**Hand-over after the visit: camera quadcopter drone**

The customer is a start-up that sells land surveys from the air. Its first crews are hired and need aircraft in their hands this season. It expects to change details after the first flights, and will take 60 a year. It wants a middle-priced professional machine: cost matters, but a grounded crew costs more.

What they need:
- The 880 mm class, measured between opposite motors, which their pilots are trained on.
- Take-off at 5.5 kg with the camera, and a payload rating of 0.94 kg.
- Hover for 0.35 h on 720 W, from a 21.6 V supply that suits their chargers, and land with 15% of the charge left.
- Ready to fly, it must fit a van bay 1,150 mm square and 400 mm high, standing square to the bay.
- It carries their mapping camera: 210 g, body 58 x 50 x 48 mm, lens 38 mm across and 18 mm long, with four M3 threads 28 x 18 mm apart on top. The camera must look from straight down to 20° above the horizon, and stay level while the aircraft banks 25°. Rotor shake must not blur the pictures.
- Landings on rough grass at up to 1.5 m/s.
- One person changes the battery without tools. A broken arm is changed at the van with hand keys.
- Fair-weather work outdoors, with dust and damp grass. No flying in rain.
- It must work with their 2.4 GHz control, 900 MHz telemetry and 5 GHz video links.

The maker is a small aircraft workshop with machining, sheet metal, plastics, printing and electronics benches. Outside suppliers cover casting, moulding, extrusion, composites, springs, finishing and harnesses.

## Design

## What the aircraft has to lift and survive

At 5.5 kg the weight is 54 N, or 13.5 N a rotor. For gusts I want twice that, 27 N a rotor. Thrust rises with speed squared, so 5,000 rpm in hover becomes about 7,070 rpm at full thrust.

Energy: 720 W x 0.35 h = 252 Wh. With 15% kept back, the pack needs 296 Wh.

Landing: I count 6.5 kg, because these budgets grow. At 1.5 m/s that is 7.3 J. An uneven landing puts it on two feet, so I size each leg for 400 N.

## Layout choices

| Question | Chosen | Alternative | Why it loses |
|---|---|---|---|
| Rotor layout | X, 622 mm between neighbours | Plus | It puts a rotor above the camera and sweeps 880 + 406 = 1,286 mm; the bay is 1,150 |
| Propeller | 16 inch (406 mm) | 18 inch | It passes 12 mm from the canopy in plan; 16 inch leaves 38 |
| | | 15 inch | Hover power rises to 720 x 16/15 = 768 W |
| Arms | Fixed, sliding out for repair | Folding | The bay takes the open aircraft; a hinge adds play where the arm is most loaded |
| Frame | Two 1.5 mm plates, 35 mm apart | One 3 mm plate | Same weight, but about 1/440 of the bending stiffness |
| Plates and legs | Carbon sheet | 7075 sheet | Quicker to cut, but about 0.35 kg heavier |
| Battery | Slides in at the tail | Hung below | The crew would reach under or lift the aircraft at every change |

The frame plates, motor plates and legs weigh 0.47 kg in carbon and would weigh 0.81 in 7075. Pressed-in nuts split carbon and laser cutting chars its edges, so it is routed and its nuts are glued in. Only the small payload plate, with its pressed nuts, is 7075.

## Rotors and power

A 450 rpm/V motor makes 7,070/450 = 15.7 V of back EMF at full thrust. About 4.8 V is lost in pack, leads, controller and winding, so full thrust is there down to 20.5 V. A 360 rpm/V motor needs 19.6 V before losses and about 24 V with them, more than the nominal 21.6 V.

Full thrust takes 0.55 N m, the motor's peak, at 27 A. Hover takes about half of that, against 0.4 N m lasting. The 40 A controllers are limited to 27 A, so four draw 108 A; the pack gives 120 A peak.

The pack is 6S3P, 15 Ah, 324 Wh. With two cells in parallel, 216 Wh would run out in 18 minutes at 720 W.

## Getting arm loads into thin plates

Each arm is a bought carbon tube, 25 x 23 mm and 360 long. At the outer root clamp the moment is 27 N x 237 mm = 6.4 N m. Over the tube's 435 mm³ section modulus that is 15 MPa, so stiffness and room for wires set the size, not strength.

Two slit clamps, 66 mm apart, join each tube to both plates. The plates act as flanges 36.5 mm apart, with 6.4/0.0365 = 175 N in each. Windows lighten them but leave two crossed straps, each running from an arm to the opposite arm, so the frame resists twisting. A screw through a hole in the tube fixes its angle.

## Landing without bending the frame

Each foot has a foam sole, 32 mm across and 25 thick. At half height the foam gives 0.25 MPa x 804 mm² = 200 N. Four soles stop 6.5 kg at about 13 g, in a little over half their height. I estimate 16 mm and 20 g at 2 m/s.

The 4 mm legs lean out 17.3° to feet 230 mm apart. At 400 N the lower screw row sees about 14 N m, or 225 MPa; woven carbon sheet breaks near 500 in bending. Bracket screws enter standoffs, so both plates take the moment.

## Steady pictures

Two direct-drive motors turn the camera in roll and tilt. Pins stop roll at 35° each way, and tilt at 95° down and 30° up; the controller stays 5° short of them. Looking straight down, the lens is 51 mm above the ground.

The camera sits 21 mm left of the roll axis to balance the arm. On the axis, it would leave 0.21 x 9.81 x 0.021 = 0.043 N m standing, most of the motor's lasting 0.06.

The gimbal hangs from a plate on four rubber balls, 24 N/mm together. With 0.51 kg it bounces at 35 Hz, and about a fifth of the rotors' shake at 83 Hz gets through. Balls of 6 N/mm together would pass a twentieth, but a hard landing would squeeze them flat. At the balls the plate is wider than the opening beneath it, so it stays aboard if they tear.

## A battery that changes without tools

The case runs on ribs in two grooves. It pushes a sprung latch aside, which then drops into a notch. A foam pad presses the case back with 0.07 MPa x 440 mm² = 31 N, so it doesn't rattle. To release it, the user draws the latch out 5.5 mm and pulls on a finger pocket. The aircraft's half of the connector floats 1 mm each way, so the rails alone carry the battery.

## Pieces for sixty aircraft a year

| Pieces | Material | Process | What it asks of the shape |
|---|---|---|---|
| Frame and motor plates; legs | Carbon sheet | Routed by a supplier | Flat; threads come from glued nuts or neighbours |
| Payload plate | 7075-T6, 3 mm | Laser cut | Flat; threads come from pressed nuts |
| Tube clamps, leg brackets, latch | 6061-T6 | Milled | Profiles cut from one side |
| Propeller caps, plugs | 6061-T6 | Turned | Round, little handling |
| Gimbal post, arm, cradle | 5052-H32, 5 mm for the post and 3 mm for the others | Laser cut, bent | One bend each |
| Canopy, belly | ABS, 1.2 mm | Vacuum formed, routed | Draft on every side |
| Walls, battery bay and case, pods, feet, tail, small fittings | PA12 | Nylon powder printing | Inserts for threads |
| Tube bushes | ABS | Turned | Plain rings |
| Avionics deck | Phenolic laminate | Routed | Flat, insulating |
| Soles, battery pad | Foam | Laser cut | Flat blanks |
| Latch spring | Stainless 304 | Coiled | Closed ends |
| Power board | FR4, four heavy copper layers | Etched, soldered | Arm sockets at its sides |

Sixteen nylon designs would need sixteen moulds; at this volume printing wins, and a change after the first flights costs only a new file.

Motors, propellers, controllers, battery pack, connectors, radios, flight controller, camera, dampers and fasteners are bought.

## Wires, air and radio

Two 14 AWG wires and a signal pair run inside each tube, with a bush at each end. A 40 A fuse protects each arm. Controllers sit in the pods with their fins in the downwash; slots let the air out and a hole drains each pod. The body is vented, the power board varnished and the controllers potted, which suits fair weather only.

The links' three whips hang below the carbon plates. The satellite antenna and compass stand on the canopy.

## Building and repairing it

1. Screw standoffs, root clamps and legs to the bottom plate; add payload plate, walls, battery bay, latch and power board.
2. Close it with the top plate and its avionics.
3. Build each arm with its pod, slide it in, level its motor in a jig, and tighten the clamps.
4. Screw the covers' bosses to the frame and glue each cover to them there. The frame is the jig.
5. Fit tail, gimbal, canopy, propellers and battery.

To change an arm, take out the battery, remove the canopy's ten screws and unplug its antenna, pull the arm's power and signal plugs, and undo two clamp bolts and a locating screw.

## Check against the brief

- **880 mm class:** met, 2 x 440 mm between opposite motors.
- **Van bay:** met, 1,028 mm square over the propellers and 325 mm high.
- **5.5 kg take-off:** missed. Bought parts alone are about 3.3 kg; I estimate 6.2 kg complete. Thrust is then 108/61 = 1.8 times weight, short of my 2.0.
- **720 W:** missed. 720 x (6.2/5.5)^1.5 = 862 W.
- **0.35 h with reserve:** missed. 324 x 0.85/862 gives 19 minutes, and 23 to empty. At 5.5 kg it would be 23 with the reserve kept. The carbon sheet already saves 0.35 kg. Another 0.7 kg must come out of the nylon pieces, covers and clamps before release, and has to be worked out piece by piece; the model doesn't have this yet.
- **21.6 V supply:** met for voltage, 6 x 3.6 V. The customer must still tell us whether their chargers give 25.2 V at full charge and fit the pack's plug and data pins.
- **0.94 kg payload:** carried as a steady load, but not yet shown for a hard landing. The fitted gimbal and camera use about half. The full rating at 13 g is 120 N, which takes 120/24 = 5 mm of the balls' 9. Across its two screw holes a 3 mm gimbal post would see about 260 MPa and yields near 190; at 5 mm it sees 260 x (3/5)² = 94. The post's screws put 11 N m into the payload plate: about 450 MPa at 2 mm, too near its 500, and 200 at the 3 mm chosen. Flown full, the aircraft weighs about 6.6 kg, and thrust is 1.7 times weight. These are steady loads, and a sudden stop can overshoot to nearly twice them. The plate would still hold, at 400 MPa, but the post would reach about 188, which leaves it no margin, and the balls could close, as they would need up to 10 mm. Before release the post needs a wider foot and the balls more height at the same stiffness; neither is in the model yet. The drop test must also carry the full rating.
- **Camera and its angles:** met, on its four threads, with 90° down, 25° up and 30° of roll each way.
- **Sharp pictures:** to be tested, as the stiff balls pass on more rotor shake than soft ones.
- **1.5 m/s landing:** to be tested by dropping. The fitted 0.51 kg at 13 g asks the gimbal's balls for 65/24 = 2.7 mm of travel, and they have about 9; balls of 6 N/mm together would need 11. Watch the plates round the brackets, and the balls: carbon cracks where metal would bend.
- **Battery without tools:** met, as the latch draws out by hand, 5.5 mm against about 6 N from its spring, plus friction from the pad's 31 N.
- **Arm with hand keys:** met for the exchange. At the van only the locating screw levels the new motor, not the jig; how well it then flies is to be tested.
- **Fair weather, dust and damp grass:** to be tested, as the body is vented.
- **Radio links:** fitted; range to be tested.
- **Middle price:** not costed; the parts and bench hours must be priced before release.
- **Aircraft this season:** not shown. The suppliers' delivery times, and the time to take out the 0.7 kg, have to be set against the customer's first flying date.

The centre of mass lies an estimated 10 mm behind the rotors' middle, so the rear motors work slightly harder. The battery's leads pass below the compass, which must be calibrated against current.

design.py (build123d, millimetres) builds the pieces and their assembly, and ends with product, the parts list, where each made piece names the folder of its shop programs. Its other words: bodies: what moves as one, the first standing still; joins: how the copies of a body hold; joints: a tree, each at 0 in the pose drawn; after: joints that move first; holds_by: the pair that keeps a setting, or hand, or load; flexible: thin and springy; stops: copies that meet at the end of a range; springs: their two ends; cables: drawn only; order: each copy with the way it comes from, and how far; show: about six seconds of the product at work; comes_out: pulls right out; bends: pressed aside as the other moves; yearly: how many are made in a year; spec: the ratings, loads, sizes and flows of such a product; drives: what moves each axis; tools: tool points with their payload; balances: it walks, flies, swims or balances. Part 1 of 3:

FILE: design.py
"""X-layout camera quadcopter with a faceted canopy and carbon tube arms. The nose points to +y."""

import functools
import math

from build123d import *


# Fasteners
M3, M3_CLOSE, M3_CLEAR, M3_COARSE = 3, 3.2, 3.4, 3.8
INSERT_D, INSERT_L, INSERT_HOLE = 4, 4, 7
HEAD_WELL, COUNTERSINK, WASHER_T = 6.4, 6.8, 0.5
BOSS_D = 8
GROMMET_D, GROMMET_BORE = 9, 6
M3_PILOT, CLINCH_HOLE, CLINCH_SHANK, CLINCH_D, CLINCH_H = 2.5, 4.2, 0.9, 6.3, 1.5
SPACER_D = 6

# Frame: two plates with the arms between them
Z_ARM = 200  # height of the arms' axes
PLATE = 1.5
GAP = 35  # between the plates: a stock spacer's length
Z_FLOOR, Z_CEILING = Z_ARM - GAP / 2, Z_ARM + GAP / 2
Z_UNDER, Z_TOP = Z_FLOOR - PLATE, Z_CEILING + PLATE
NOSE = [(9, 417), (34, 409)]
RIM = [(44.5, 399), (110, 14), (100, -72), (74.5, -252), (70.5, -296)]  # right edge of the body, nose to tail
Y_TRUSS, Y_TAIL = RIM[3][1], RIM[4][1]
Y_PLATE_END = -290
EAR_END, EAR_HALF, EAR_CORNER = 208, 21, 15
Y_BRACE = 189
TRUSS = [(110.5, -171), (89.5, Y_TRUSS)]
BRACE_WINDOW = [(126, 154.5), (82.5, 179), (92.5, 125), (97, 125)]
TRUSS_WINDOWS = [[(125, -156), (102, -133), (97, -133), (94, -159.5), (108.5, -166)], [(106.5, -173), (93.5, -168), (86.5, -226.5), (92.5, -226.5)]]
TUBE_WINDOW_W, OUTER_WINDOW, INNER_WINDOWS = 15, (175, 199), {1: (139, 165), -1: (143, 165)}
CORNER_R = 2.5
RIM_INSET = 6.3  # screws and standoffs from the body's edge
Y_COVER_SCREWS = [392, 280, 39, -40]
CORNER_SCREW = (84.5, -245.5)
Y_WALL_POSTS = [335, 150, 66, -62]
BAY_POSTS = [(49, -56), (49, -280)]

# Arms: u runs outward along the tube from the motor's axis, v across it, w up from the tube's axis
R_MOTOR = 440
ARMS = {"front right": 45, "rear right": -45, "rear left": -135, "front left": 135}
SPINS = [1, -1, 1, -1]  # 1 is anticlockwise from above
TUBE_D, TUBE_BORE = 25, 23
R_TUBE, TUBE_L = 124, 360  # inner end and length
R_SADDLES, R_LOCATOR = (137, 203), 170
SADDLE_W, SADDLE_T, SADDLE_BOLTS = 41, 6, 34
SADDLE_PLAY, SADDLE_SLIT, SADDLE_THREAD, SADDLE_EDGE = 0.06, 2, 7.5, 0.5
U_SADDLES, U_LOCATOR = (-39, 39), 32
BUSH_D, BUSH_BORE, BUSH_L, BUSH_FLANGE, BUSH_PLAY = 24.6, 19, 5, 1.5, 0.2  # the flange passes through the saddles

# Covers. A station is the rim's y, the skirt's lean, then (x, y, height) of the deck's edge and of the spine's edge
COVER_WALL, SKIRT_H, SKIRT_LEAN, CREASE_R, NOSE_DRAFT = 1.2, 16, 5, 3, 4
NOSE_KNEE, RIM_GAP, BOND = 21, 0.15, 0.12  # where the nose's bevel starts, the trimmed rim's clearance, the ears' bond line
CANOPY = [(425, SKIRT_LEAN, (33, 425, 23), (4, 425, 26)),
          (200, SKIRT_LEAN, (53, 200, 45), (12, 200, 53)),
          (39, SKIRT_LEAN, (69.5, 18, 58), (19, 18, 68)),
          (14, SKIRT_LEAN, (69.5, 11, 58.5), (19, 6, 68.5)),
          (-25, SKIRT_LEAN, (61.5, -20, 61), (20, -38, 70)),
          (-72, SKIRT_LEAN, (63, -72, 60), (23, -90, 70)),
          (Y_TRUSS, SKIRT_LEAN, (67.5, -243, 53), (48.5, -243, 60)),
          (Y_TAIL, 1, (68, Y_TAIL, 44), (55, Y_TAIL, 48))]
BELLY = [(425, SKIRT_LEAN, (29, 425, 23), (18, 425, 26)),
         (250, SKIRT_LEAN, (46, 250, 27), (28, 250, 30)),
         (14, SKIRT_LEAN, (72, 14, 27), (40, 14, 30)),
         (-72, SKIRT_LEAN, (66, -72, 27), (40, -72, 30)),
         (Y_TRUSS, SKIRT_LEAN, (54, Y_TRUSS, 24), (34, Y_TRUSS, 27)),
         (Y_TAIL, 1, (56, Y_TAIL, 21), (34, Y_TAIL, 23))]
SCREW_WELL = 7
VENTS = [(18, 32, -174, -220), (18, 35, -154, -157)]  # heights of sill and head, and y of each end
VENT_SLIT, SLIT_W = [(-97, 23), (-108, 32)], 3  # y and height of each end
VENT_END_D, VENT_DEPTH = 12, 3  # the vents' ends run out as a disc cutter leaves them
COVER_BOSS_L, COVER_BOSS_H, COVER_BOSS_DEPTH, COVER_BOSS_FLOOR = 12, 13, 12, 3
PEG_D, PEG_L, PEG_HOLE, BOSS_PEGS, EAR_PEG = 2, 1.3, 2.3, 9.6, (81, -237)  # they set the bosses and ears on the plates
EAR_T, EAR_TAB_H, Y_EAR = 2, 12, -228
ANTENNA_D, ANTENNA_RING, ANTENNA_Y, ANTENNA_STUD = 33, 36, -65, 12
ANTENNA_H, ANTENNA_RING_H, ANTENNA_SEAT, ANTENNA_PLAY = 36, 4, 2.5, 0.2
INDEX_D, INDEX_Y = 4, -13  # the peg that gives the compass its heading

# Pods. A row is u, half width, half width of the spine, height above and depth below the tube's axis
POD = [(-145, 14, 9, 15, 15), (-125, 19, 12, 18, 19), (-105, 24, 14.5, 21, 23.5), (-85, 29, 17, 24, 26), (-65, 35.5, 18.5, 26, 27), (-45, 46, 20, 27, 27),
       (-25, 51.5, 21.5, 27, 27), (-5, 49.5, 23.5, 27, 27), (15, 42, 25.5, 27, 27), (35, 34, 27, 27, 27)]
POD_WALL, POD_H, POD_OPENING, POD_NECK_PLAY = 1.5, 27, 62, 0.4
TIP_FROM, TIP_END, TIP_CORNER, TIP_HALF, TIP_FLAT, TIP_SIDE, TIP_H = 25, 67, 8.5, 32, 23.5, 17, 26.5
NECK_SCREW, TIP_SCREW = (-111, 12), (50, 22)
COLLAR_T, COLLAR_W, COLLAR_H, WELL_FLOOR = 8, 31, 28, 2
DOWEL_D, DOWEL_L, DOWEL_HOLE = 3, 6, 3.1
POD_SLOTS_U, POD_SLOT_V, POD_SLOT, POD_DRAIN = (-26, -18, -10, -2), 35, (14, 3), 5
ESC_U, ESC_SIZE, ESC_SEAT, ESC_SCREWS = -72, (48, 26, 9), -22.5, 40
ESC_FINS, ESC_FIN_COUNT, ESC_FIN_T = (28, 24, 18), 7, 1.2  # they stand 13 out of the pod, open to the downwash at both ends
ESC_SLOTS_U, ESC_SLOT_V, ESC_SLOT = (-81, -73, -65, -57), 20, (9, 3)  # the pod's air leaves past the controller
ESC_PORT, ESC_PORT_W = (6, 6), -21  # length and height of the block at its outer end, and its middle
PHASES_V, SUPPLY_V, SIGNAL_V = (0.5, 5.5, 10.5), -6, -11.3  # its sockets and leads
BULLET_D, BULLET_PIN, BULLET_SLEEVE, BULLET_L = 3.5, 5, 4.5, 12
MOTOR_PLATE, MOTOR_PLATE_HALF, MOTOR_PLATE_R, MOTOR_RELIEF = 2, 22, 28, 12
LEAD_HOLE_AT, LEAD_HOLE, LEAD_BORE, LEAD_FLANGE = (-17.3, 17.3), 12, 8, (16, 2)  # the grommet passes the motor's plugs one by one
LEAD_OFFSET, LEAD_FAN, LEAD_END_R = 2.7, 55, 21  # the motor's leads lie along the grommet's inner side, away from the bell, and end on the coils
W_MOTOR = GAP / 2 + MOTOR_PLATE

# Motor: a 5010 outrunner, with its mounting face on z = 0
BELL_D, MOTOR_H, BASE_D, BASE_T, MOTOR_BOLTS = 57, 27, 49, 4, 25
STATOR_D, STACK_Z, STACK_H, TEETH, POLES = 50, 9, 10, 12, 14
POST_D, POST_H, SHAFT_D, BEARING_D, BEARING_W, BEARING_RACE = 16, 20.5, 5, 11, 5, 8
BEARINGS_Z = (2, POST_H - BEARING_W)
PILOT_D, PILOT_H, SEAT_D, PROP_BOLTS = 4, 5, 18, 12

# Propeller, cap and plug, from the motor's seat
PROP_D, HUB_D, CAP_D, CAP_BORE = 406, 68, 59, 26.6
PROP_PITCH = 137  # 5.4 inches
BLADE = [(29, 22), (45, 26), (65, 35), (90, 40), (120, 37), (150, 31), (178, 23), (195, 15), (PROP_D / 2, 6)]  # radius and chord
HUB_H, HUB_FLOOR, CAP_BOSS, CAP_TOP, CAP_RIM, CAP_FLOOR, CAP_WELL = 8, 3, 31, 11.2, 1.5, 2, 22
CAP_VENT, CAP_VENT_L, CAP_VENT_POINT = 2, 5, 0.6  # two opposite holes in the boss let out the air under the plug
PLUG_H, PLUG_PLAY, PLUG_LAND, RING_BORE, RING_CORD, RING_GROOVE = 4.4, 0.2, 0.7, 25, 1, 1.5
LIP_D, LIP_T, PRY_D, PRY_W = 25.8, 0.7, 24, 0.8  # a pick lifts the plug by the groove under its lip

# Legs
Y_LEGS, X_FOOT, FOOT_D = (206, -167), 115, 35
LEG_TOP_W, LEG_END_W = 33, 21
LEG_X, LEG_LEAN, LEG_T, LEG_TONGUE = 69, 17.3, 4, (12, 11)  # inner face at the bottom plate
LEG_SCREWS, LEG_SCREW_GAP = (13, 29), 18
BRACKET_X, BRACKET_W, BRACKET_T, BRACKET_L = 43, 28, 6, 35
BRACKET_SCREWS = [(47.5, -9.5), (47.5, 9.5), (56.5, 0)]  # each goes into a standoff, so that both plates take the leg's moment
FOOT_H, TONGUE_PLAY = 39, 0.5
SOLE_D, SOLE_T, SOLE_SEAT = 32, 25, 2  # the landing stroke: at 2 m/s it gives 16 mm and holds the frame to about 20 g

# Walls between the plates
WALL, WALL_INSET, PILLAR_D, PILLAR_BORE = 1.4, 0.8, 10, 6.6
WALL_H = GAP - 0.4  # the standoffs space the plates, not the walls
Y_NOSE_WALL, Y_SIDE_WALL, Y_BAY_WALL = 116, 76, -117

# Battery
PACK, PACK_Y, PACK_PLAY = (71, 155, 71), -162, 1
CASE_HALF, CASE_WALL, CASE_END, CASE_Z = 38.5, 2, 5, Z_FLOOR + 1
Y_CASE, CASE_TOP = -62, CASE_Z + CASE_WALL + PACK[2] + PACK_PLAY
RIB_Z, RIB_H, RIB_OUT, SLIDE_PLAY = 196, 4, 2.5, 0.3  # the play is for each side
BAY_HALF, BAY_WALL, RAIL_T, GUSSET_L = 39, 4.6, 3, 24
LID_SCREWS = [(32.5, -68), (32.5, -292)]
PLUG_BODY, PLUG_FLANGE, PLUG_NOSE, PLUG_BACK, PLUG_SCREWS, PLUG_POLES = (26, 11), (44, 13, 4), (21, 7, 10), 11, 35, 11
PLUG_FLOAT, PLUG_PLAY, PLUG_FLOOR = 1, 0.2, 2.5  # the aircraft's half floats each way, so that the rails alone carry the battery
PLUG_Z = Z_CEILING - PLUG_FLOAT - PLUG_FLANGE[1] / 2
OVERTRAVEL = 1.5  # past the place where the latch drops in
Y_BULKHEAD, BULKHEAD_T = Y_CASE + OVERTRAVEL, PLUG_FLANGE[2] + 2 * (PLUG_FLOOR + PLUG_PLAY)
PAD, PAD_Z, PAD_SQUEEZE = (44, 10, 12), Z_FLOOR + 10, 3.5  # a foam pad presses the battery back on its latch with about 30 N
FLARE, FLARE_L, CASE_CORNER = 2, 12, 2  # lead-ins
BATTERY_TRAVEL = 240

# Tail
PANEL_HALF, Y_PANEL = 58.5, -297
BLOCK_HALF, BLOCK_T, Y_BLOCK = 48.5, 7, -299
GRIP, GRIP_Z, GRIP_LIP, GRIP_WALL = (60, 35, 24), 218.5, (12, 4), 1.6  # width, height and depth of the finger pocket; height and thickness of its lip
BLOCK_SCREWS = [(20, 193), (20, 244)]
TAIL_SCREWS = [(60, 191), (60, 209)]
SWITCH_X, BUTTON_D, BUTTON_L = 53.5, 5, 6
SWITCH_Z, BARREL_D, BEZEL_D = 242, 7, 9
LATCH_Y, LATCH_W, LATCH_X, LATCH_TAB = -261.5, 10, 87, (79, -276)
LATCH_T, LATCH_TIP, LATCH_TRAVEL, LATCH_BODY, LATCH_BODY_W = 8, 34.5, 5.5, (44, 64), 17
LATCH_Z = Z_CEILING - SLIDE_PLAY - LATCH_T
SPRING_D, SPRING_WIRE, SPRING_X, SPRING_L, SPRING_FREE, SPRING_COILS, SPRING_POST = 4.5, 0.45, 46, 15, 19, 9, 3
SPRING_POCKET = (5.2, 4.8)  # width and depth

# Avionics: size, place and screw spacing of each unit
# A damper is its ball's diameter, height and wall, its neck, and the plate that it carries
DECK, DECK_Y, DECK_DAMPERS = (70, 110, 1.5), 20, (56, 96)
DECK_DAMPER, DAMPER_LIP = (13, 11, 0.8, 6, DECK[2]), 1.5  # 4 x 0.4 N/mm under 52 g: 28 Hz, a third of the rotors' 83
CONTROLLER = ((44, 84, 13), (0, DECK_Y), (30.5, 30.5))
COMPUTER = ((60, 86, 20), (0, 196), (50, 76))
TELEMETRY = ((26, 52, 11), (19, 296), (0, 40))
RECEIVER = ((24, 40, 10), (-19, 296), (0, 30))
RANGEFINDER = ((36, 20, 22), (0, 140), (28, 0))
BOARD, BOARD_CORNER, BOARD_Y, BOARD_SCREWS, SPACER_H = (88, 116, 1.6), 4, 38, (78, 106), 10
Z_BOARD = Z_FLOOR + SPACER_H
ARM_SOCKETS_Y, SOCKET, SOCKET_NOSE, SOCKET_POLES, ARM_PLUG_L = (62, 22), (9, 15.5, 8.4), 7, 7.2, 16
SOCKET_BACK, SOCKET_PIN, BATTERY_PADS_Y, BATTERY_PAD_HOLE = 7.65, 2.7, -12, 4.4  # XT60PW pins, and 10 AWG leads
CLIP_BASE, CLIP_EYE, CLIP_WALL = 12, (6, 5), 1.2
CLIP_Z = CLIP_WALL + CLIP_EYE[1] / 2
RADIO_CLIPS, TAIL_CLIPS, RANGEFINDER_CLIP = [(38, 158), (38, 234)], [(68, -167), (58, -250)], (-47, 68)
GIMBAL_CLIPS = [(12, 158), (12, 234)]  # under the top plate
BOARD_PLUGS = {"controller": (0, 90), "computer": (-24, 90), "gimbal": (24, 90)}
WHIPS, WHIP_D, WHIP_STUD, WHIP_HOLE = {"telemetry": ((62, -15), 125), "control": ((-62, -15), 105), "video": ((0, 206), 85)}, 10, 8, 14  # place and length of each link's antenna

# Gimbal
TILT_Y, GIMBAL_X, GIMBAL_D = 359.5, 58, 35
GIMBAL_Z, GIMBAL_H, GIMBAL_BASE, GIMBAL_BOLTS, SHEET, BEND_R = 90, 16, 5, 19, 3, 3
ROLL_RANGE, TILT_RANGE, STOP_L = (-35, 35), (-95, 30), 20  # between the stop pins; the controller stays 5 degrees short of them
ISOLATORS, PAYLOAD_T = [(33, 298), (19, 378)], 3
PAYLOAD_DAMPER = (16, 12, 1.6, 7, PAYLOAD_T)  # 4 x 6 N/mm under 0.51 kg: 35 Hz, and 5 mm of travel for the full payload at a steady 13 g
Z_PAYLOAD = Z_FLOOR + PAYLOAD_DAMPER[1]
POST_Y, POST_FOOT, POST_T, POST_SCREWS = 284, 24, 5, [(-10, 267), (10, 267)]
CAMERA, CAMERA_BACK, CAMERA_SCREWS, LENS = (58, 50, 48), 29, (28, 18), (38, 18)
CAMERA_X, CAMERA_DROP = -21, 3  # it balances both axes
STABILISER = ((20, 30, 8), (20, TILT_Y), (0, 18))  # the gimbal's controller
BELLY_WINDOW = (0, 269, 45, 50)

ABOVE = (Align.CENTER, Align.CENTER, Align.MIN)
BELOW = (Align.CENTER, Align.CENTER, Align.MAX)


def rim_x(y):
    """Half the body's width at y."""
    (x0, y0), (x1, y1) = next((pair for pair in zip(RIM, RIM[1:]) if y >= pair[1][1]), RIM[-2:])
    return x0 + (x1 - x0) * (y - y0) / (y1 - y0)


def rim_angle(y):
    """How far the right edge's outward normal is turned from +x at y."""
    return math.degrees(math.atan((rim_x(y - 0.5) - rim_x(y + 0.5))))


def inside_rim(y, inset=RIM_INSET):
    return rim_x(y) - inset / math.cos(math.radians(rim_angle(y))), y


def on_arm(r, v, fore=1):
    """A place on a right arm, r from the centre and v toward the body's nearer end; fore is 1 in front and -1 behind."""
    return (r - v) / math.sqrt(2), fore * (r + v) / math.sqrt(2)


def flipped(points):
    return [(-x, y) for x, y in points]


def both(points):
    return [*points, *flipped(points)]


def around(half):
    """A closed outline from its right half."""
    return [*half, *flipped(half)[::-1]]


def grid(centre, spacing):
    return sorted({(centre[0] + i * spacing[0] / 2, centre[1] + j * spacing[1] / 2) for i in (-1, 1) for j in (-1, 1)})


def outline(points, radius=0):
    """The face within points, its corners rounded."""
    turning = sum(a[0] * b[1] - b[0] * a[1] for a, b in zip(points, [*points[1:], points[0]]))
    face = Face(Wire.make_polygon(points if turning > 0 else points[::-1]))
    return face.fillet_2d(radius, face.vertices()) if radius else face


def set_in(points, by):
    """An open line that runs clockwise round a shape, moved into the shape."""
    ways = [(Vector(b) - Vector(a)).normalized() for a, b in zip(points, points[1:])]
    normals = [Vector(w.Y, -w.X) for w in (ways[0], *ways, ways[-1])]
    return [tuple(Vector(p) + (a + b) * (by / (1 + a.dot(b))))[:2] for p, a, b in zip(points, normals, normals[1:])]


COVER_SCREWS = both([inside_rim(y) for y in Y_COVER_SCREWS])
WALL_POSTS = both([inside_rim(y) for y in Y_WALL_POSTS])
FRAME_POSTS = [*WALL_POSTS, *both(BAY_POSTS)]
COVER_HOLES = [*COVER_SCREWS, *both([CORNER_SCREW])]
COVER_BOSSES = [Pos(x, y) * Rot(0, 0, rim_angle(y) if x > 0 else 180 - rim_angle(y)) for x, y in COVER_SCREWS]
PEG_HOLES = [*(tuple((boss * Pos(*peg)).position)[:2] for boss in COVER_BOSSES for peg in grid((0, 0), (0, BOSS_PEGS))), *both([EAR_PEG])]
ROOT_BOLTS = both([on_arm(r, v * SADDLE_BOLTS / 2, fore) for fore in (1, -1) for r in R_SADDLES for v in (-1, 1)])
POD_BOLTS = [(u, v * SADDLE_BOLTS / 2) for u in U_SADDLES for v in (-1, 1)]
ROOT_LOCATORS = both([on_arm(R_LOCATOR, 0, fore) for fore in (1, -1)])
LEG_BOLTS = both([(x, y_leg + y) for y_leg in Y_LEGS for x, y in BRACKET_SCREWS])
STANDOFFS = [*FRAME_POSTS, *LEG_BOLTS]


# Canopy and belly

def cover_section(station, wall, drop):
    """One section of a cover, wall inside its skin, with the skirt carried on by drop below the rim."""
    y, lean, deck, spine = station
    foot = (rim_x(y) + lean * drop / SKIRT_H, -drop)
    line = set_in([(0, spine[2]), (spine[0], spine[2]), (deck[0], deck[2]), (rim_x(y) - lean, SKIRT_H), foot], wall)[1:]
    top, edge, skirt, rim = (Vector(x, at, z) for (x, z), at in zip(line, (spine[1], deck[1], y, y)))
    rim += (rim - skirt) * ((rim.Z + drop) / (skirt.Z - rim.Z))
    reach = CREASE_R - wall / 2
    right = [rim, skirt, edge + (skirt - edge).normalized() * reach, edge, edge + (top - edge).normalized() * reach, top]
    p = [*right, *(Vector(-q.X, q.Y, q.Z) for q in right[::-1])]
    runs = [(0, 1), (1, 2), (2, 3, 4), (4, 5), (5, 6), (6, 7), (7, 8, 9), (9, 10), (10, 11), (11, 0)]
    return Wire([(Edge.make_line if len(run) == 2 else Edge.make_bezier)(*(p[k] for k in run)) for run in runs])


def cover_body(stations, wall=0, drop=-RIM_GAP):
    """The solid within a cover's skin, or within its wall."""
    with BuildPart() as body:
        add(Solid.make_loft([cover_section(s, wall, drop) for s in stations], ruled=True))
        corner, root = Vector(NOSE[1]), Vector(RIM[0])
        front = [(0, NOSE[0][1]), *NOSE, tuple(root + (root - corner))[:2]]
        knee = NOSE_KNEE - 0.4 * wall
        for z in (-drop - 1, knee, knee + 15):
            line = set_in(front, wall + min(z, knee) * math.tan(math.radians(NOSE_DRAFT)) + max(0, z - knee))[1:]
            with BuildSketch(Plane.XY.offset(z)):
                add(outline(around([*line, (70, 450)])))
        loft(ruled=True, mode=Mode.SUBTRACT)
    return body.part


def cover_room(stations, drop=1, past=1):
    """What a cover encloses, carried on below its rim and past its open tail."""
    y, lean, deck, spine = stations[-1]
    beyond = (y - past, lean, (deck[0], y - past, deck[2]), (spine[0], y - past, spine[2]))
    return cover_body([*stations, beyond], COVER_WALL, drop)


def flank_x(y, z):
    """The canopy's right rear flank, between the skirt and the deck's edge."""
    (x0, y0, z0), (x1, y1, z1) = (deck for at, _, deck, _ in CANOPY if at in (RIM[2][1], Y_TRUSS))
    aft, skirt = (y - y0) / (y1 - y0), rim_x(y) - SKIRT_LEAN
    return skirt + (x0 + aft * (x1 - x0) - skirt) * (z - SKIRT_H) / (z0 + aft * (z1 - z0) - SKIRT_H)


def vent_ends(vent, side):
    """The centres of a vent's two rounded ends, at its head."""
    _, head, *ends = vent
    return [Vector(side * (flank_x(y, head) + VENT_END_D / 2 - VENT_DEPTH), y, head) for y in ends]


def slit_ends(side):
    return [Vector(side * flank_x(y, z), y, z) for y, z in VENT_SLIT]


def along(ends, z):
    """The level plane at z whose x runs through two ends, with its y outward."""
    fore, aft = (Vector(end.X, end.Y, z) for end in ends)
    return Plane((fore + aft) / 2, x_dir=(aft - fore) * math.copysign(1, fore.X), z_dir=(0, 0, 1)), (aft - fore).length


@functools.cache
def make_canopy():
    with BuildPart() as canopy:
        add(cover_body(CANOPY))
        add(cover_room(CANOPY), mode=Mode.SUBTRACT)
        with Locations(*COVER_SCREWS):
            Cylinder(SCREW_WELL / 2, 60, align=ABOVE, mode=Mode.SUBTRACT)
        with Locations((0, ANTENNA_Y)):
            Cylinder((ANTENNA_STUD + ANTENNA_PLAY) / 2, 80, align=ABOVE, mode=Mode.SUBTRACT)
            with Locations((0, INDEX_Y)):
                Cylinder(INDEX_D / 2, 80, align=ABOVE, mode=Mode.SUBTRACT)
        for side in (1, -1):
            for vent in VENTS:
                plane, length = along(vent_ends(vent, side), vent[0])
                with BuildSketch(plane):
                    with Locations((0, VENT_END_D / 2)):
                        RectangleRounded(length + VENT_END_D, 2 * VENT_END_D, VENT_END_D / 2)
                extrude(amount=vent[1] - vent[0], mode=Mode.SUBTRACT)
            plane, length = along(slit_ends(side), SKIRT_H / 2)
            with BuildSketch(plane):
                SlotCenterToCenter(length, SLIT_W)
            extrude(amount=40, mode=Mode.SUBTRACT)
    return canopy.part


def belly_openings():
    """Notches for the legs, and windows for the gimbal, the rangefinder and the link antennas."""
    with BuildSketch() as openings:
        with Locations(*both([(LEG_X + 22, y) for y in Y_LEGS])):
            RectangleRounded(60, LEG_TOP_W + 5, 5)
        with Locations(BELLY_WINDOW[:2]):
            RectangleRounded(*BELLY_WINDOW[2:], 5)
        with Locations(RANGEFINDER[1]):
            RectangleRounded(32, 18, 5)
        with Locations(*(place for place, _ in WHIPS.values())):
            Circle(WHIP_HOLE / 2)
    return openings.sketch


@functools.cache
def make_belly():
    with BuildPart() as belly:
        add(cover_body(BELLY))
        add(cover_room(BELLY), mode=Mode.SUBTRACT)
        with Locations(*COVER_SCREWS):
            Cylinder(SCREW_WELL / 2, 60, align=ABOVE, mode=Mode.SUBTRACT)
        extrude(belly_openings(), amount=50, mode=Mode.SUBTRACT)
    return belly.part


def skirt_x(y, z, wall=0):
    """The skirt's face at height z, measured outward from the rim at y."""
    lean = SKIRT_LEAN / SKIRT_H
    return -(z * lean + wall * math.hypot(1, lean)) * math.cos(math.radians(rim_angle(y)))


def make_cover_boss():  # pegged and screwed to the plate, which holds it in place while the skirt is glued on
    y = Y_COVER_SCREWS[1]
    low, high = (RIM_INSET + skirt_x(y, z, COVER_WALL) - 0.03 for z in (0, COVER_BOSS_H))
    with BuildPart() as boss:
        with BuildSketch(Plane.XZ):
            add(outline([(low, 0), (high, COVER_BOSS_H), (low - COVER_BOSS_DEPTH + 2, COVER_BOSS_H), (low - COVER_BOSS_DEPTH, 0)]))
        extrude(amount=COVER_BOSS_L / 2, both=True)
        Cylinder(M3_CLEAR / 2, COVER_BOSS_H, align=ABOVE, mode=Mode.SUBTRACT)
        with BuildSketch(Plane.XY.offset(COVER_BOSS_FLOOR)):
            with Locations((4, 0)):
                SlotCenterToCenter(8, HEAD_WELL)
        extrude(amount=COVER_BOSS_H, mode=Mode.SUBTRACT)
        with Locations(*grid((0, 0), (0, BOSS_PEGS))):
            Cone(PEG_D / 2 - 0.2, PEG_D / 2, PEG_L, align=BELOW)
    return boss.part


def make_cover_ear_right():
    """Glued to the skirt at the tail; a peg sets it on the plate, and the truss's corner screw holds it down."""
    shift = lambda z: z * SKIRT_LEAN / SKIRT_H
    with BuildPart() as ear:
        with BuildSketch():
            add(outline([(rim_x(Y_EAR) - 3, Y_EAR), (rim_x(Y_EAR) + EAR_T, Y_EAR), (TRUSS[1][0] + 2, CORNER_SCREW[1] + 2), TRUSS[1], (rim_x(Y_TRUSS) - 3, Y_TRUSS)]))
        extrude(amount=EAR_T)
        for z in (0, EAR_TAB_H):
            with BuildSketch(Plane.XY.offset(z)):
                add(outline([(rim_x(y) - shift(z) + out, y) for y, out in ((Y_EAR, -3), (Y_EAR, EAR_T), (Y_TRUSS, EAR_T), (Y_TRUSS, -3))]))
        loft()
        for z in (-1, SKIRT_H):
            with BuildSketch(Plane.XY.offset(z)):
                add(outline([(rim_x(Y_EAR) - shift(z) + (y - Y_EAR) * math.tan(math.radians(-rim_angle(Y_EAR))) + out, y) for y, out in ((Y_EAR + 1, -9), (Y_EAR + 1, BOND), (Y_TRUSS - 1, BOND), (Y_TRUSS - 1, -9))]))
        loft(mode=Mode.SUBTRACT)
        with Locations(CORNER_SCREW):
            Cylinder(M3_CLEAR / 2, EAR_T, align=ABOVE, mode=Mode.SUBTRACT)
        with Locations(EAR_PEG):
            Cone(PEG_D / 2 - 0.2, PEG_D / 2, PEG_L, align=BELOW)
    return ear.part


def make_cover_ear_left():
    with BuildPart() as ear:
        add(mirror(make_cover_ear_right(), Plane.YZ, mode=Mode.PRIVATE))
    return ear.part


# Pods

def pod_section(u, half, spine, high, low):
    """A flat spine with a round cheek on each side; high is negative for the lower shell."""
    cheek = lambda s: [(u, s * half, low), (u, s * half, 0.55 * high), (u, s * (spine + 0.45 * (half - spine)), 0.86 * high), (u, s * spine, high)]
    right, left = cheek(1), cheek(-1)
    return Wire([Edge.make_bezier(*right), Edge.make_line(right[3], left[3]), Edge.make_bezier(*left[::-1]), Edge.make_line(left[0], right[0])])


def halved(rows):
    """Twice as many rows, the new ones on a smooth curve through the old."""
    ends = [tuple(2 * a - b for a, b in zip(rows[0], rows[1])), *rows, tuple(2 * a - b for a, b in zip(rows[-1], rows[-2]))]
    between = [tuple((9 * (b + c) - a - d) / 16 for a, b, c, d in zip(*ends[k:k + 4])) for k in range(len(rows) - 1)]
    return [*(row for two in zip(rows, between) for row in two), rows[-1]]


@functools.cache
def pod_body(side, wall=0):
    """The upper (1) or lower (-1) half of a pod, or the room within its wall."""
    low = -side * bool(wall)
    rows = [(u, half - 1.1 * wall, spine - 0.4 * wall, side * ((up if side > 0 else down) - wall), low) for u, half, spine, up, down in halved(halved(POD))]
    rows[0], rows[-1] = (rows[0][0] + wall, *rows[0][1:]), (rows[-1][0] - wall, *rows[-1][1:])
    tip = set_in([(0, TIP_H), (TIP_FLAT, TIP_H), (TIP_HALF, TIP_SIDE), (TIP_HALF, side * low)], wall)[1:]
    plan = set_in([(0, TIP_HALF + 2), (TIP_END - TIP_CORNER - 2, TIP_HALF + 2), (TIP_END, TIP_HALF - TIP_CORNER), (TIP_END, 0)], wall)[:-1]
    with BuildPart() as body:
        with BuildSketch(Plane.YZ.offset(TIP_FROM)):
            add(outline(around([(v, side * w) for v, w in tip])))
        extrude(amount=TIP_END - TIP_FROM)
        with BuildSketch():
            add(outline([*plan, *((u, -v) for u, v in plan[::-1])]))
        extrude(amount=2 * POD_H, both=True, mode=Mode.INTERSECT)
        add(Solid.make_loft([pod_section(*row) for row in rows]))
    return body.part


def pair(place):
    return [place, (place[0], -place[1])]


def pod_shell(side):
    """A half shell with the tube's bore and the two screw wells at the neck."""
    with BuildPart() as bosses:
        with Locations(*((u, v, side * COLLAR_H / 2) for u, v in pair(NECK_SCREW))):
            Cylinder(HEAD_WELL / 2 + 1.2, POD_H, align=ABOVE if side > 0 else BELOW)
        if side > 0:
            with Locations(*((u, v, W_MOTOR) for u, v in pair(TIP_SCREW))):
                Cylinder(HEAD_WELL / 2 + 1.2, POD_H, align=ABOVE)
        else:
            with Locations(*((u, v, 0) for u, v in pair(TIP_SCREW))):
                Cylinder(BOSS_D / 2, 2 * POD_H)
            with Locations((ESC_U, 0, ESC_SEAT)):
                Box(ESC_SIZE[0], ESC_SIZE[1] + 2, 6, align=BELOW)
    with BuildPart() as shell:
        add(pod_body(side))
        add(pod_body(side, POD_WALL) - bosses.part, mode=Mode.SUBTRACT)
        with Locations((POD[0][0], 0, 0)):
            Cylinder((TUBE_D + POD_NECK_PLAY) / 2, 30, rotation=(0, 90, 0), mode=Mode.SUBTRACT)
        with Locations(*pair(NECK_SCREW)):
            Cylinder(M3_CLEAR / 2, 2 * POD_H, mode=Mode.SUBTRACT)
        with Locations(*((u, v, side * (COLLAR_H / 2 + WELL_FLOOR)) for u, v in pair(NECK_SCREW))):
            Cylinder(HEAD_WELL / 2, POD_H, align=ABOVE if side > 0 else BELOW, mode=Mode.SUBTRACT)
    return shell.part


def make_upper_pod_shell():
    with BuildPart() as shell:
        add(pod_shell(1))
        with Locations((0, 0, POD_H)):
            Cylinder(POD_OPENING / 2, 14, mode=Mode.SUBTRACT)
        with Locations(*((u, v, W_MOTOR) for u, v in pair(TIP_SCREW))):
            Cylinder(M3_CLEAR / 2, POD_H, align=ABOVE, mode=Mode.SUBTRACT)
        with Locations(*((u, v, W_MOTOR + WELL_FLOOR) for u, v in pair(TIP_SCREW))):
            Cylinder(HEAD_WELL / 2, POD_H, align=ABOVE, mode=Mode.SUBTRACT)
    return shell.part


def make_lower_pod_shell():
    with BuildPart() as shell:
        add(pod_shell(-1))
        with Locations(*pair(TIP_SCREW)):
            Cylinder(BOSS_D / 2, GAP / 2, align=ABOVE)
        with Locations(*((u, v, GAP / 2) for u, v in pair(TIP_SCREW))):
            Cylinder(INSERT_D / 2, INSERT_HOLE, align=BELOW, mode=Mode.SUBTRACT)
        with BuildSketch(Plane.XY.offset(-8)):
            with Locations((ESC_U, 0)):
                RectangleRounded(ESC_FINS[0] + 1, ESC_FINS[1] + 1, 1)
            with Locations(*grid((ESC_U, 0), (ESC_SCREWS, 0))):
                Circle(M3_CLEAR / 2)
            with Locations(*((u, v) for u in POD_SLOTS_U for v in (-POD_SLOT_V, POD_SLOT_V))):
                SlotOverall(*POD_SLOT, rotation=90)
            with Locations(*((u, v) for u in ESC_SLOTS_U for v in (-ESC_SLOT_V, ESC_SLOT_V))):
                SlotOverall(*ESC_SLOT, rotation=90)
            Circle(POD_DRAIN / 2)
        extrude(amount=-POD_H, mode=Mode.SUBTRACT)
        with Locations(*((u, v, ESC_SEAT - WELL_FLOOR) for u, v in grid((ESC_U, 0), (ESC_SCREWS, 0)))):
            Cylinder(HEAD_WELL / 2, 6, align=BELOW, mode=Mode.SUBTRACT)
    return shell.part


# Plates

def plate_outline():
    """Both plates: the body's rim, with the arms' ears, the front braces and the rear trusses."""
    y_root = 72
    half = [*NOSE, RIM[0], (rim_x(Y_BRACE), Y_BRACE), on_arm(EAR_END, EAR_CORNER), on_arm(EAR_END, -EAR_HALF), (rim_x(y_root - 1), y_root - 1), RIM[1],
            (rim_x(1 - y_root), 1 - y_root), on_arm(EAR_END, -EAR_HALF, -1), on_arm(EAR_END, EAR_CORNER, -1), *TRUSS, RIM[3], (rim_x(Y_PLATE_END), Y_PLATE_END)]
    inward = [half[k] for k in (3, 6, 8, 11, 13)]
    ears = [half[k] for k in (4, 5, 9, 10, 14)]
    face = outline(around(half))
    return face.fillet_2d(CORNER_R, [v for v in face.vertices() if any(math.dist((abs(v.X), v.Y), p) < 0.01 for p in inward + ears)])


def ear_windows():
    shapes = [BRACE_WINDOW, *TRUSS_WINDOWS]
    for fore in (1, -1):
        for near, far in (OUTER_WINDOW, INNER_WINDOWS[fore]):
            shapes.append([on_arm(r, v * TUBE_WINDOW_W / 2, fore) for r, v in ((near, -1), (far, -1), (far, 1), (near, 1))])
    return [outline(points, CORNER_R - 0.3) for shape in shapes for points in (shape, flipped(shape))]


def body_windows(sides, middles):
    """Lightening windows: pairs at the sides, and single ones given by their right half."""
    return [outline(points, 4) for points in (*sides, *map(flipped, sides), *map(around, middles))]


# The windows leave two straps in each plate that run from arm to opposite arm, and keep the frame from twisting
REAR_WINDOWS = [[(48, -76), (62, -76), (72, -88), (72, -122), (58, -142), (48, -142)], [(48, -194), (58, -194), (70, -208), (66, -242), (48, -242)]]
TOP_SIDES = [[(14, 3), (67, 56), (86, 56), (95, 14), (87, -52), (63, -52), (14, -3)], *REAR_WINDOWS]
BOTTOM_SIDES = [[(14, 3), (67, 56), (86, 56), (95, 14), (92, -7), (18, -7), (14, -3)], [(34, -23), (90, -23), (87, -52), (63, -52)], *REAR_WINDOWS]
TOP_WINDOWS = [[(29, 403), (42, 323)], [(45, 305), (48, 287)], [(50, 270), (54, 241)], [(40, 227), (40, 188), (58, 176), (58, 165)], [(56, 151), (70, 132), (70, 81), (64, 75)], [(50, 61), (3, 14)], [(3, -14), (34, -45)]]
BOTTOM_WINDOWS = [[(10, 403), (10, 370), (34, 360), (42, 313), (24, 305), (24, 291), (46, 284), (53, 240), (38, 228), (38, 214)], [(38, 198), (38, 186), (58, 172), (58, 150)],
                  [(60, 132), (70, 122), (70, 98)], [(66, 84), (66, 77), (3, 14)], [(3, -14), (37, -48)], [(34, -70), (34, -161)], [(34, -173), (34, -278)]]


def unit_holes(*units):
    return [hole for _, centre, spacing in units for hole in grid(centre, spacing)]


def make_plate(windows, holes):
    """holes lists each diameter with its places."""
    with BuildPart() as plate:
        with BuildSketch():
            add(plate_outline())
            add([*ear_windows(), *windows], mode=Mode.SUBTRACT)
            for d, places in ((M3_CLEAR, [*STANDOFFS, *ROOT_BOLTS]), (M3_COARSE, COVER_HOLES), (PEG_HOLE, PEG_HOLES), *holes):
                with Locations(*places):
                    Circle(d / 2, mode=Mode.SUBTRACT)
        extrude(amount=PLATE)
    return plate.part


def make_top_plate():
    slot = outline(around([(BAY_HALF + 0.5, Y_BULKHEAD + 0.5), (BAY_HALF + 0.5, Y_TAIL)]), 2 * CASE_CORNER)  # for the battery
    return make_plate([*body_windows(TOP_SIDES, TOP_WINDOWS), slot],
                      [(M3_CLEAR, unit_holes(COMPUTER, TELEMETRY, RECEIVER)), (CLINCH_HOLE, ROOT_LOCATORS), (DECK_DAMPER[3], grid((0, DECK_Y), DECK_DAMPERS))])


def make_bottom_plate():
    return make_plate(body_windows(BOTTOM_SIDES, BOTTOM_WINDOWS),
                      [(M3_CLEAR, [*grid((0, BOARD_Y), BOARD_SCREWS), *unit_holes(RANGEFINDER)]), (PAYLOAD_DAMPER[3], both(ISOLATORS)), (BARREL_D + 0.3, [place for place, _ in WHIPS.values()])])


# Propellers

def blade_section(r, chord, spin):
    """A cambered section at radius r along +x, set at the angle of the pitch."""
    twist = min(math.atan(PROP_PITCH / (2 * math.pi * r)), math.radians(4 + (r - BLADE[0][0]) / 2))
    thick = max(0.9, 3.6 - 0.0155 * (r - BLADE[0][0]))
    place = lambda s, t: (r, spin * ((0.45 - s) * chord * math.cos(twist) - t * math.sin(twist)), HUB_H / 2 - 0.5 + (0.45 - s) * chord * math.sin(twist) + t * math.cos(twist))
    camber = 0.04 * chord * min(1, (r - BLADE[0][0]) / 40)
    skin = lambda way: [place(s, camber * 4 * s * (1 - s) + way * thick * t) for s, t in ((0, 0.08), (0.08, 0.34), (0.3, 0.5), (0.65, 0.36), (1, 0.1))]
    back, face = skin(1), skin(-1)
    steps = [0, 0.1, 0.32, 0.66, 1]
    return Wire([Edge.make_spline(back, parameters=steps), Edge.make_line(back[-1], face[-1]), Edge.make_spline(face[::-1], parameters=[1 - s for s in steps[::-1]]), Edge.make_line(face[0], back[0])])


def make_propeller(spin):
    blade = Solid.make_loft([blade_section(r, chord, spin) for r, chord in [(BLADE[0][0] - 3, BLADE[0][1]), *BLADE[1:]]])
    with BuildPart() as propeller:
        with BuildSketch(Plane.XZ):
            add(outline([(0, 0), (SEAT_D / 2, 0), (SEAT_D / 2 + 6, 0.4), (HUB_D / 2, 0.4), (HUB_D / 2, HUB_H - 1), (HUB_D / 2 - 1, HUB_H), (0, HUB_H)]))
        revolve(axis=Axis.Z)
        add([blade, blade.rotate(Axis.Z, 180)])
        with Locations((0, 0, HUB_FLOOR)):
            Cylinder(CAP_BOSS / 2 + 0.25, HUB_H, align=ABOVE, mode=Mode.SUBTRACT)
        Cylinder(PILOT_D / 2 + 0.02, HUB_H, align=ABOVE, mode=Mode.SUBTRACT)
        with Locations(*grid((0, 0), (PROP_BOLTS, 0))):
            Cylinder(M3_CLOSE / 2, HUB_H, align=ABOVE, mode=Mode.SUBTRACT)
    return propeller.part


# Fasteners

@functools.cache
def make_screw(length, cap=False):
    """An M3 socket screw: ISO 4762 with a cap head, else ISO 7380."""
    with BuildPart() as screw:
        with BuildSketch(Plane.XZ):
            head = [(2.75, 0), (2.75, 2.7), (2.5, 3), (0, 3)] if cap else [(2.85, 0), (2.85, 0.3), (2.3, 1), (1.3, 1.65), (0, 1.65)]
            add(outline([(0, -length), (1.15, -length), (M3 / 2, 0.35 - length), (M3 / 2, 0), *head]))
        revolve(axis=Axis.Z)
        with BuildSketch(Plane.XY.offset(head[-1][1])):
            RegularPolygon(1.25 if cap else 1, 6, major_radius=False)
        extrude(amount=-1.6 if cap else -1.1, mode=Mode.SUBTRACT)
    return screw.part


def make_flush_screw(length):
    """An M3 countersunk socket screw, ISO 10642, with the top of its head on z = 0."""
    head = 6.7
    with BuildPart() as screw:
        with BuildSketch(Plane.XZ):
            add(outline([(0, -length), (1.15, -length), (M3 / 2, 0.35 - length), (M3 / 2, (M3 - head) / 2), (head / 2, 0), (0, 0)]))
        revolve(axis=Axis.Z)
        with BuildSketch():
            RegularPolygon(1, 6, major_radius=False)
        extrude(amount=-1.1, mode=Mode.SUBTRACT)
    return screw.part


def make_nut(flats, height, thread, collar=0):
    with BuildPart() as nut:
        with BuildSketch():
            RegularPolygon(flats / 2, 6, major_radius=False)
        extrude(amount=height - collar)
        Cylinder(flats / 2 - 0.2, height, align=ABOVE)
        Cylinder(thread / 2, height, align=ABOVE, mode=Mode.SUBTRACT)
    return nut.part


def make_sleeve(outside, bore, length, align=ABOVE):
    with BuildPart() as sleeve:
        Cylinder(outside / 2, length, align=align)
        Cylinder(bore / 2, length, align=align, mode=Mode.SUBTRACT)
    return sleeve.part


def make_clinch_nut():
    """Its body stands on z = 0, and its shank is pressed into the sheet below."""
    with BuildPart() as nut:
        Cylinder(CLINCH_D / 2, CLINCH_H, align=ABOVE)
        Cylinder(CLINCH_HOLE / 2, CLINCH_SHANK, align=BELOW)
        Cylinder(M3 / 2, 2 * CLINCH_H, mode=Mode.SUBTRACT)
    return nut.part


def make_dowel():
    with BuildPart() as dowel:
        Cylinder(DOWEL_D / 2, DOWEL_L, align=ABOVE)
        chamfer(dowel.edges().filter_by(GeomType.CIRCLE), 0.3)
    return dowel.part


def make_damper(ball, high, wall, neck, carried):
    """A hollow silicone ball that stands on z = 0, buttoned into the frame's plate below and into the plate that it carries."""
    r, bore, lip, shoulder = neck / 2, neck / 2 - 1.2, neck / 2 + 1, neck / 2 + 1.3
    low, top = -PLATE - DAMPER_LIP, high + carried + DAMPER_LIP
    with BuildPart() as damper:
        with BuildSketch(Plane.XZ):
            with BuildLine():
                Polyline((bore, wall + 0.4), (bore, low), (r, low), (lip, -PLATE - 0.5), (lip, -PLATE), (r, -PLATE), (r, 0), (shoulder, 0))
                ThreePointArc((shoulder, 0), (ball / 2, high / 2), (shoulder, high))
                Polyline((shoulder, high), (r, high), (r, high + carried), (lip, high + carried), (lip, high + carried + 0.5), (r, top), (bore, top), (bore, high - wall - 0.4), (shoulder - 0.3, high - wall - 0.4))
                ThreePointArc((shoulder - 0.3, high - wall - 0.4), (ball / 2 - wall, high / 2), (shoulder - 0.3, wall + 0.4))
                Line((shoulder - 0.3, wall + 0.4), (bore, wall + 0.4))
            make_face()
        revolve(axis=Axis.Z)
    return damper.part


# Arms

def make_arm_tube():
    with BuildPart() as tube:
        with BuildSketch(Plane.YZ):
            Circle(TUBE_D / 2)
            Circle(TUBE_BORE / 2, mode=Mode.SUBTRACT)
        extrude(amount=TUBE_L)
        with Locations((R_LOCATOR - R_TUBE, 0), (R_MOTOR + U_LOCATOR - R_TUBE, 0)):
            Cylinder(M3_CLOSE / 2, TUBE_D, align=ABOVE, mode=Mode.SUBTRACT)
        with Locations(facing_forward(R_MOTOR + NECK_SCREW[0] - R_TUBE, 0, 0)):  # for the collar's dowel
            Cylinder(DOWEL_HOLE / 2, TUBE_D, align=ABOVE, mode=Mode.SUBTRACT)
    return tube.part


def make_tube_bush():  # guards the wires at the tube's ends
    r, spigot, bore = BUSH_D / 2, (TUBE_BORE - BUSH_PLAY) / 2, BUSH_BORE / 2
    with BuildPart() as bush:
        with BuildSketch(Plane.XZ):
            add(outline([(bore + 0.5, -BUSH_FLANGE), (r, -BUSH_FLANGE), (r, 0), (spigot, 0), (spigot, BUSH_L - 0.5), (spigot - 0.5, BUSH_L), (bore + 0.5, BUSH_L), (bore, BUSH_L - 0.5), (bore, 0.5 - BUSH_FLANGE)]))
        revolve(axis=Axis.Z)
    return bush.part


def make_saddle():
    """A slit ring that is screwed to its plates before the tube slides in. The clamp bolt passes the upper jaw and draws on the lower."""
    bore, x, pilot = (TUBE_D + SADDLE_PLAY) / 2, SADDLE_BOLTS / 2, SADDLE_THREAD + 2
    with BuildPart() as saddle:
        with BuildSketch():
            RectangleRounded(SADDLE_W, GAP, 1)
            Circle(bore, mode=Mode.SUBTRACT)
        extrude(amount=SADDLE_T / 2, both=True)
        chamfer([edge for edge in saddle.edges().filter_by(GeomType.CIRCLE) if edge.radius > TUBE_D / 2], SADDLE_EDGE)
        Box(SADDLE_W, SADDLE_SLIT, SADDLE_T, align=(Align.MIN, Align.CENTER, Align.CENTER), mode=Mode.SUBTRACT)
        with Locations(facing_forward(x, 0, 0)):
            Cylinder(M3_CLOSE / 2, GAP, align=ABOVE, mode=Mode.SUBTRACT)
            Cylinder(M3_PILOT / 2, GAP, align=BELOW, mode=Mode.SUBTRACT)
            Cylinder(M3 / 2, SADDLE_SLIT / 2 + SADDLE_THREAD, align=BELOW, mode=Mode.SUBTRACT)
        with Locations(facing_forward(-x, GAP / 2, 0), facing_aft(-x, -GAP / 2, 0), facing_aft(x, -GAP / 2, 0)):
            Cylinder(M3_PILOT / 2, pilot, align=BELOW, mode=Mode.SUBTRACT)
            Cylinder(M3 / 2, SADDLE_THREAD, align=BELOW, mode=Mode.SUBTRACT)
    return saddle.part


def cross(spacing):
    """Four holes on a circle, two on each axis."""
    return [*grid((0, 0), (spacing, 0)), *grid((0, 0), (0, spacing))]

def make_motor_plate():
    side = [(U_SADDLES[0] - 5, MOTOR_PLATE_HALF), (-31, MOTOR_PLATE_HALF), (-22, MOTOR_PLATE_R), (20, MOTOR_PLATE_R), (29, MOTOR_PLATE_HALF),
            (U_SADDLES[1] - 2, MOTOR_PLATE_HALF), (TIP_SCREW[0] - 5, TIP_SCREW[1] + 4), (TIP_SCREW[0] + 4.5, TIP_SCREW[1] + 4), (TIP_SCREW[0] + 4.5, 15), (U_SADDLES[1] + 4, 9)]
    with BuildPart() as plate:
        with BuildSketch():
            add(outline([*side, *((u, -v) for u, v in side[::-1])], 3))
            Circle(MOTOR_RELIEF / 2, mode=Mode.SUBTRACT)
            with Locations(*pair(LEAD_HOLE_AT), *flipped(pair(LEAD_HOLE_AT))):
                Circle(LEAD_HOLE / 2, mode=Mode.SUBTRACT)
            with Locations(*POD_BOLTS, *pair(TIP_SCREW), *cross(MOTOR_BOLTS)):
                Circle(M3_CLEAR / 2, mode=Mode.SUBTRACT)
            with Locations((U_LOCATOR, 0)):
                Circle(CLINCH_HOLE / 2, mode=Mode.SUBTRACT)
        extrude(amount=MOTOR_PLATE)
    return plate.part


def make_lead_grommet():
    """The motor's plate sits in its groove, below z = 0."""
    d, thick = LEAD_FLANGE
    with BuildPart() as grommet:
        with Locations((0, 0, thick / 2), (0, 0, -MOTOR_PLATE - thick / 2)):
            Cylinder(d / 2, thick)
        fillet(grommet.edges().filter_by(GeomType.CIRCLE), 0.4 * thick)
        Cylinder(LEAD_HOLE / 2, MOTOR_PLATE, align=BELOW)
        Cylinder(LEAD_BORE / 2, 4 * thick, mode=Mode.SUBTRACT)
    return grommet.part


def make_neck_collar():  # dowelled and glued to the tube, it takes the neck screws of both pod shells
    with BuildPart() as collar:
        with BuildSketch(Plane.YZ):
            RectangleRounded(COLLAR_W, COLLAR_H, 1)
            Circle((TUBE_D + POD_NECK_PLAY) / 2, mode=Mode.SUBTRACT)
        extrude(amount=COLLAR_T / 2, both=True)
        chamfer([edge for edge in collar.edges().filter_by(GeomType.CIRCLE) if edge.radius > TUBE_D / 2], 0.4)
        with Locations(*((0, v, w * COLLAR_H / 2) for _, v in pair(NECK_SCREW) for w in (-1, 1))):
            Cylinder(INSERT_D / 2, 2 * (INSERT_L + 0.7), mode=Mode.SUBTRACT)
        with Locations(facing_forward(0, 0, 0)):
            Cylinder(DOWEL_HOLE / 2, COLLAR_W, align=ABOVE, mode=Mode.SUBTRACT)
    return collar.part


def make_speed_controller():
    with BuildPart() as unit:
        with BuildSketch():
            RectangleRounded(*ESC_SIZE[:2], 2)
        extrude(amount=ESC_SIZE[2])
        with GridLocations((ESC_FINS[0] - ESC_FIN_T) / (ESC_FIN_COUNT - 1), 0, ESC_FIN_COUNT, 1):
            Box(ESC_FIN_T, *ESC_FINS[1:], align=BELOW)
        with Locations((ESC_SIZE[0] / 2, 0, ESC_PORT_W - ESC_SEAT)):
            Box(ESC_PORT[0], ESC_SIZE[1], ESC_PORT[1], align=(Align.MIN, Align.CENTER, Align.CENTER))
            with Locations(*(Pos(ESC_PORT[0], v) * Rot(0, 90, 0) for v in PHASES_V)):
                Cylinder(BULLET_D / 2, BULLET_PIN + 0.5, align=BELOW, mode=Mode.SUBTRACT)
        with Locations(*grid((0, 0), (ESC_SCREWS, 0))):
            Cylinder(M3 / 2, 5, align=ABOVE, mode=Mode.SUBTRACT)
    return unit.part


def make_phase_plug():
    """A sprung bullet pin below z = 0, and its sleeved solder cup above."""
    with BuildPart() as plug:
        Cylinder(BULLET_D / 2 + 0.02, BULLET_PIN, align=BELOW)
        chamfer(plug.edges().group_by(Axis.Z)[0], 0.5)
        Cylinder(BULLET_SLEEVE / 2, BULLET_L, align=ABOVE)
    return plug.part


# Motors

def make_motor_base():
    with BuildPart() as base:
        with BuildSketch():
            Circle(BASE_D / 2)
            with PolarLocations(BASE_D / 2, 4, 45):
                Circle(9, mode=Mode.SUBTRACT)
            with Locations(*cross(MOTOR_BOLTS)):
                Circle(M3 / 2, mode=Mode.SUBTRACT)
        extrude(amount=BASE_T)
        Cylinder(POST_D / 2, POST_H, align=ABOVE)
        Cylinder(POST_D / 2 + 1.5, STACK_Z, align=ABOVE)
        Cylinder(BEARING_D / 2 - 0.7, POST_H, align=ABOVE, mode=Mode.SUBTRACT)
        Cylinder(BEARING_D / 2, BEARINGS_Z[0] + BEARING_W, align=ABOVE, mode=Mode.SUBTRACT)
        with Locations((0, 0, BEARINGS_Z[1])):
            Cylinder(BEARING_D / 2, BEARING_W, align=ABOVE, mode=Mode.SUBTRACT)
    return base.part


TOOTH_W, YOKE_R, SHOE_R = 3.6, 13, 23.5


def make_motor_stator():
    with BuildPart() as stator:
        with BuildSketch(Plane.XY.offset(STACK_Z)):
            Circle(STATOR_D / 2)
            Circle(SHOE_R, mode=Mode.SUBTRACT)
            with PolarLocations(SHOE_R, TEETH, 180 / TEETH):
                Rectangle(5, 2, mode=Mode.SUBTRACT)
            with PolarLocations((YOKE_R + SHOE_R) / 2, TEETH):
                Rectangle(SHOE_R - YOKE_R + 1, TOOTH_W)
            Circle(YOKE_R)
            Circle(POST_D / 2, mode=Mode.SUBTRACT)
        extrude(amount=STACK_H)
    return stator.part


def make_motor_windings():
    with BuildPart() as coil:
        for r, width in ((YOKE_R + 0.6, 6.6), (SHOE_R - 0.8, 10.6)):
            with BuildSketch(Plane.YZ.offset(r)):
                with Locations((0, STACK_Z + STACK_H / 2)):
                    RectangleRounded(width, STACK_H + 6, 2.5)
        loft()
        with Locations((YOKE_R, 0, STACK_Z)):
            Box(STATOR_D, TOOTH_W, STACK_H, align=ABOVE, mode=Mode.SUBTRACT)
    with BuildPart() as windings:
        with PolarLocations(0, TEETH):
            add(coil.part)
        with BuildSketch(Plane.XY.offset(STACK_Z - 3.5)):  # the turns that link the coils
            Circle(YOKE_R + 3)
            Circle(YOKE_R + 1, mode=Mode.SUBTRACT)
        extrude(amount=1.5)
    return windings.part


BELL_BORE = BELL_D - 2.6


def make_motor_magnets():
    with BuildPart() as magnets:
        with BuildSketch(Plane.XY.offset(STACK_Z - 0.5)):
            Circle(BELL_BORE / 2 - 0.3)
            with PolarLocations(BELL_BORE / 2, POLES):
                Rectangle(6, 2, mode=Mode.SUBTRACT)
            Circle(STATOR_D / 2 + 0.3, mode=Mode.SUBTRACT)
            add(Circle(BELL_BORE / 2, mode=Mode.PRIVATE) - Circle(BELL_BORE / 2 - 0.4, mode=Mode.PRIVATE))  # their bed of epoxy
        extrude(amount=STACK_H + 1)
    return magnets.part


def make_motor_bell():
    r, lid = BELL_D / 2, MOTOR_H - 2.5
    with BuildPart() as bell:
        with BuildSketch(Plane.XZ):
            add(outline([(SHAFT_D / 2, POST_H), (3.4, POST_H), (3.4, POST_H + 1), (SEAT_D / 2, POST_H + 1), (SEAT_D / 2, lid), (BELL_BORE / 2, lid), (BELL_BORE / 2, BASE_T + 0.5), (r, BASE_T + 0.5),
                         (r, lid + 0.9), (r - 0.6, lid + 1.5), (SEAT_D / 2, lid + 1.5), (SEAT_D / 2, MOTOR_H), (SHAFT_D / 2, MOTOR_H)]))
        revolve(axis=Axis.Z)
        with BuildSketch(Plane.XY.offset(POST_H + 1)):
            with PolarLocations(18, 6, 30):
                RectangleRounded(13, 11, 2)
            with Locations(*cross(PROP_BOLTS)):
                Circle(M3 / 2)
        extrude(amount=MOTOR_H, mode=Mode.SUBTRACT)
    return bell.part


CIRCLIP_D, CIRCLIP_GROOVE, CIRCLIP_T = 9, 4, 0.7  # DIN 6799


def make_motor_shaft():
    r, low = SHAFT_D / 2, BEARINGS_Z[0]
    with BuildPart() as shaft:
        with BuildSketch(Plane.XZ):
            add(outline([(0, 0.3), (r, 0.3), (r, low - CIRCLIP_T), (CIRCLIP_GROOVE / 2, low - CIRCLIP_T), (CIRCLIP_GROOVE / 2, low), (r, low), (r, MOTOR_H), (PILOT_D / 2, MOTOR_H),
                         (PILOT_D / 2, MOTOR_H + PILOT_H - 0.4), (PILOT_D / 2 - 0.4, MOTOR_H + PILOT_H), (0, MOTOR_H + PILOT_H)]))
        revolve(axis=Axis.Z)
    return shaft.part


def make_motor_clip():
    with BuildPart() as clip:
        with BuildSketch():
            Circle(CIRCLIP_D / 2 - 0.8)
            Circle(CIRCLIP_GROOVE / 2, mode=Mode.SUBTRACT)
            with Locations((CIRCLIP_D / 2, 0)):
                Rectangle(CIRCLIP_D, 3.3, mode=Mode.SUBTRACT)
        extrude(amount=-CIRCLIP_T)
    return clip.part


PLUG_SEAT = CAP_TOP - PLUG_H
CAP_VENT_Z = (HUB_FLOOR + PLUG_SEAT) / 2


def make_propeller_cap():
    r, boss, bore, floor, under = CAP_D / 2, CAP_BOSS / 2, CAP_BORE / 2, HUB_FLOOR + CAP_FLOOR, CAP_TOP - CAP_RIM
    with BuildPart() as cap:
        with BuildSketch(Plane.XZ):
            add(outline([(0, HUB_FLOOR), (boss - 0.5, HUB_FLOOR), (boss, HUB_FLOOR + 0.5), (boss, under), (r, under), (r, CAP_TOP - 0.5), (r - 0.5, CAP_TOP), (bore + 0.5, CAP_TOP),
                         (bore, CAP_TOP - 0.5), (bore, PLUG_SEAT), (CAP_WELL / 2, PLUG_SEAT), (CAP_WELL / 2, floor), (0, floor)]))
        revolve(axis=Axis.Z)
        Cylinder(PILOT_D / 2 + 0.1, CAP_TOP, align=ABOVE, mode=Mode.SUBTRACT)
        with Locations(*grid((0, 0), (PROP_BOLTS, 0))):
            Cylinder(M3_CLOSE / 2, CAP_TOP, align=ABOVE, mode=Mode.SUBTRACT)
        with Locations(facing_forward(0, boss, CAP_VENT_Z), facing_aft(0, -boss, CAP_VENT_Z)):
            Cylinder(CAP_VENT / 2, CAP_VENT_L, align=BELOW, mode=Mode.SUBTRACT)
            with Locations((0, 0, -CAP_VENT_L)):
                Cone(0, CAP_VENT / 2, CAP_VENT_POINT, align=BELOW, mode=Mode.SUBTRACT)
    return cap.part
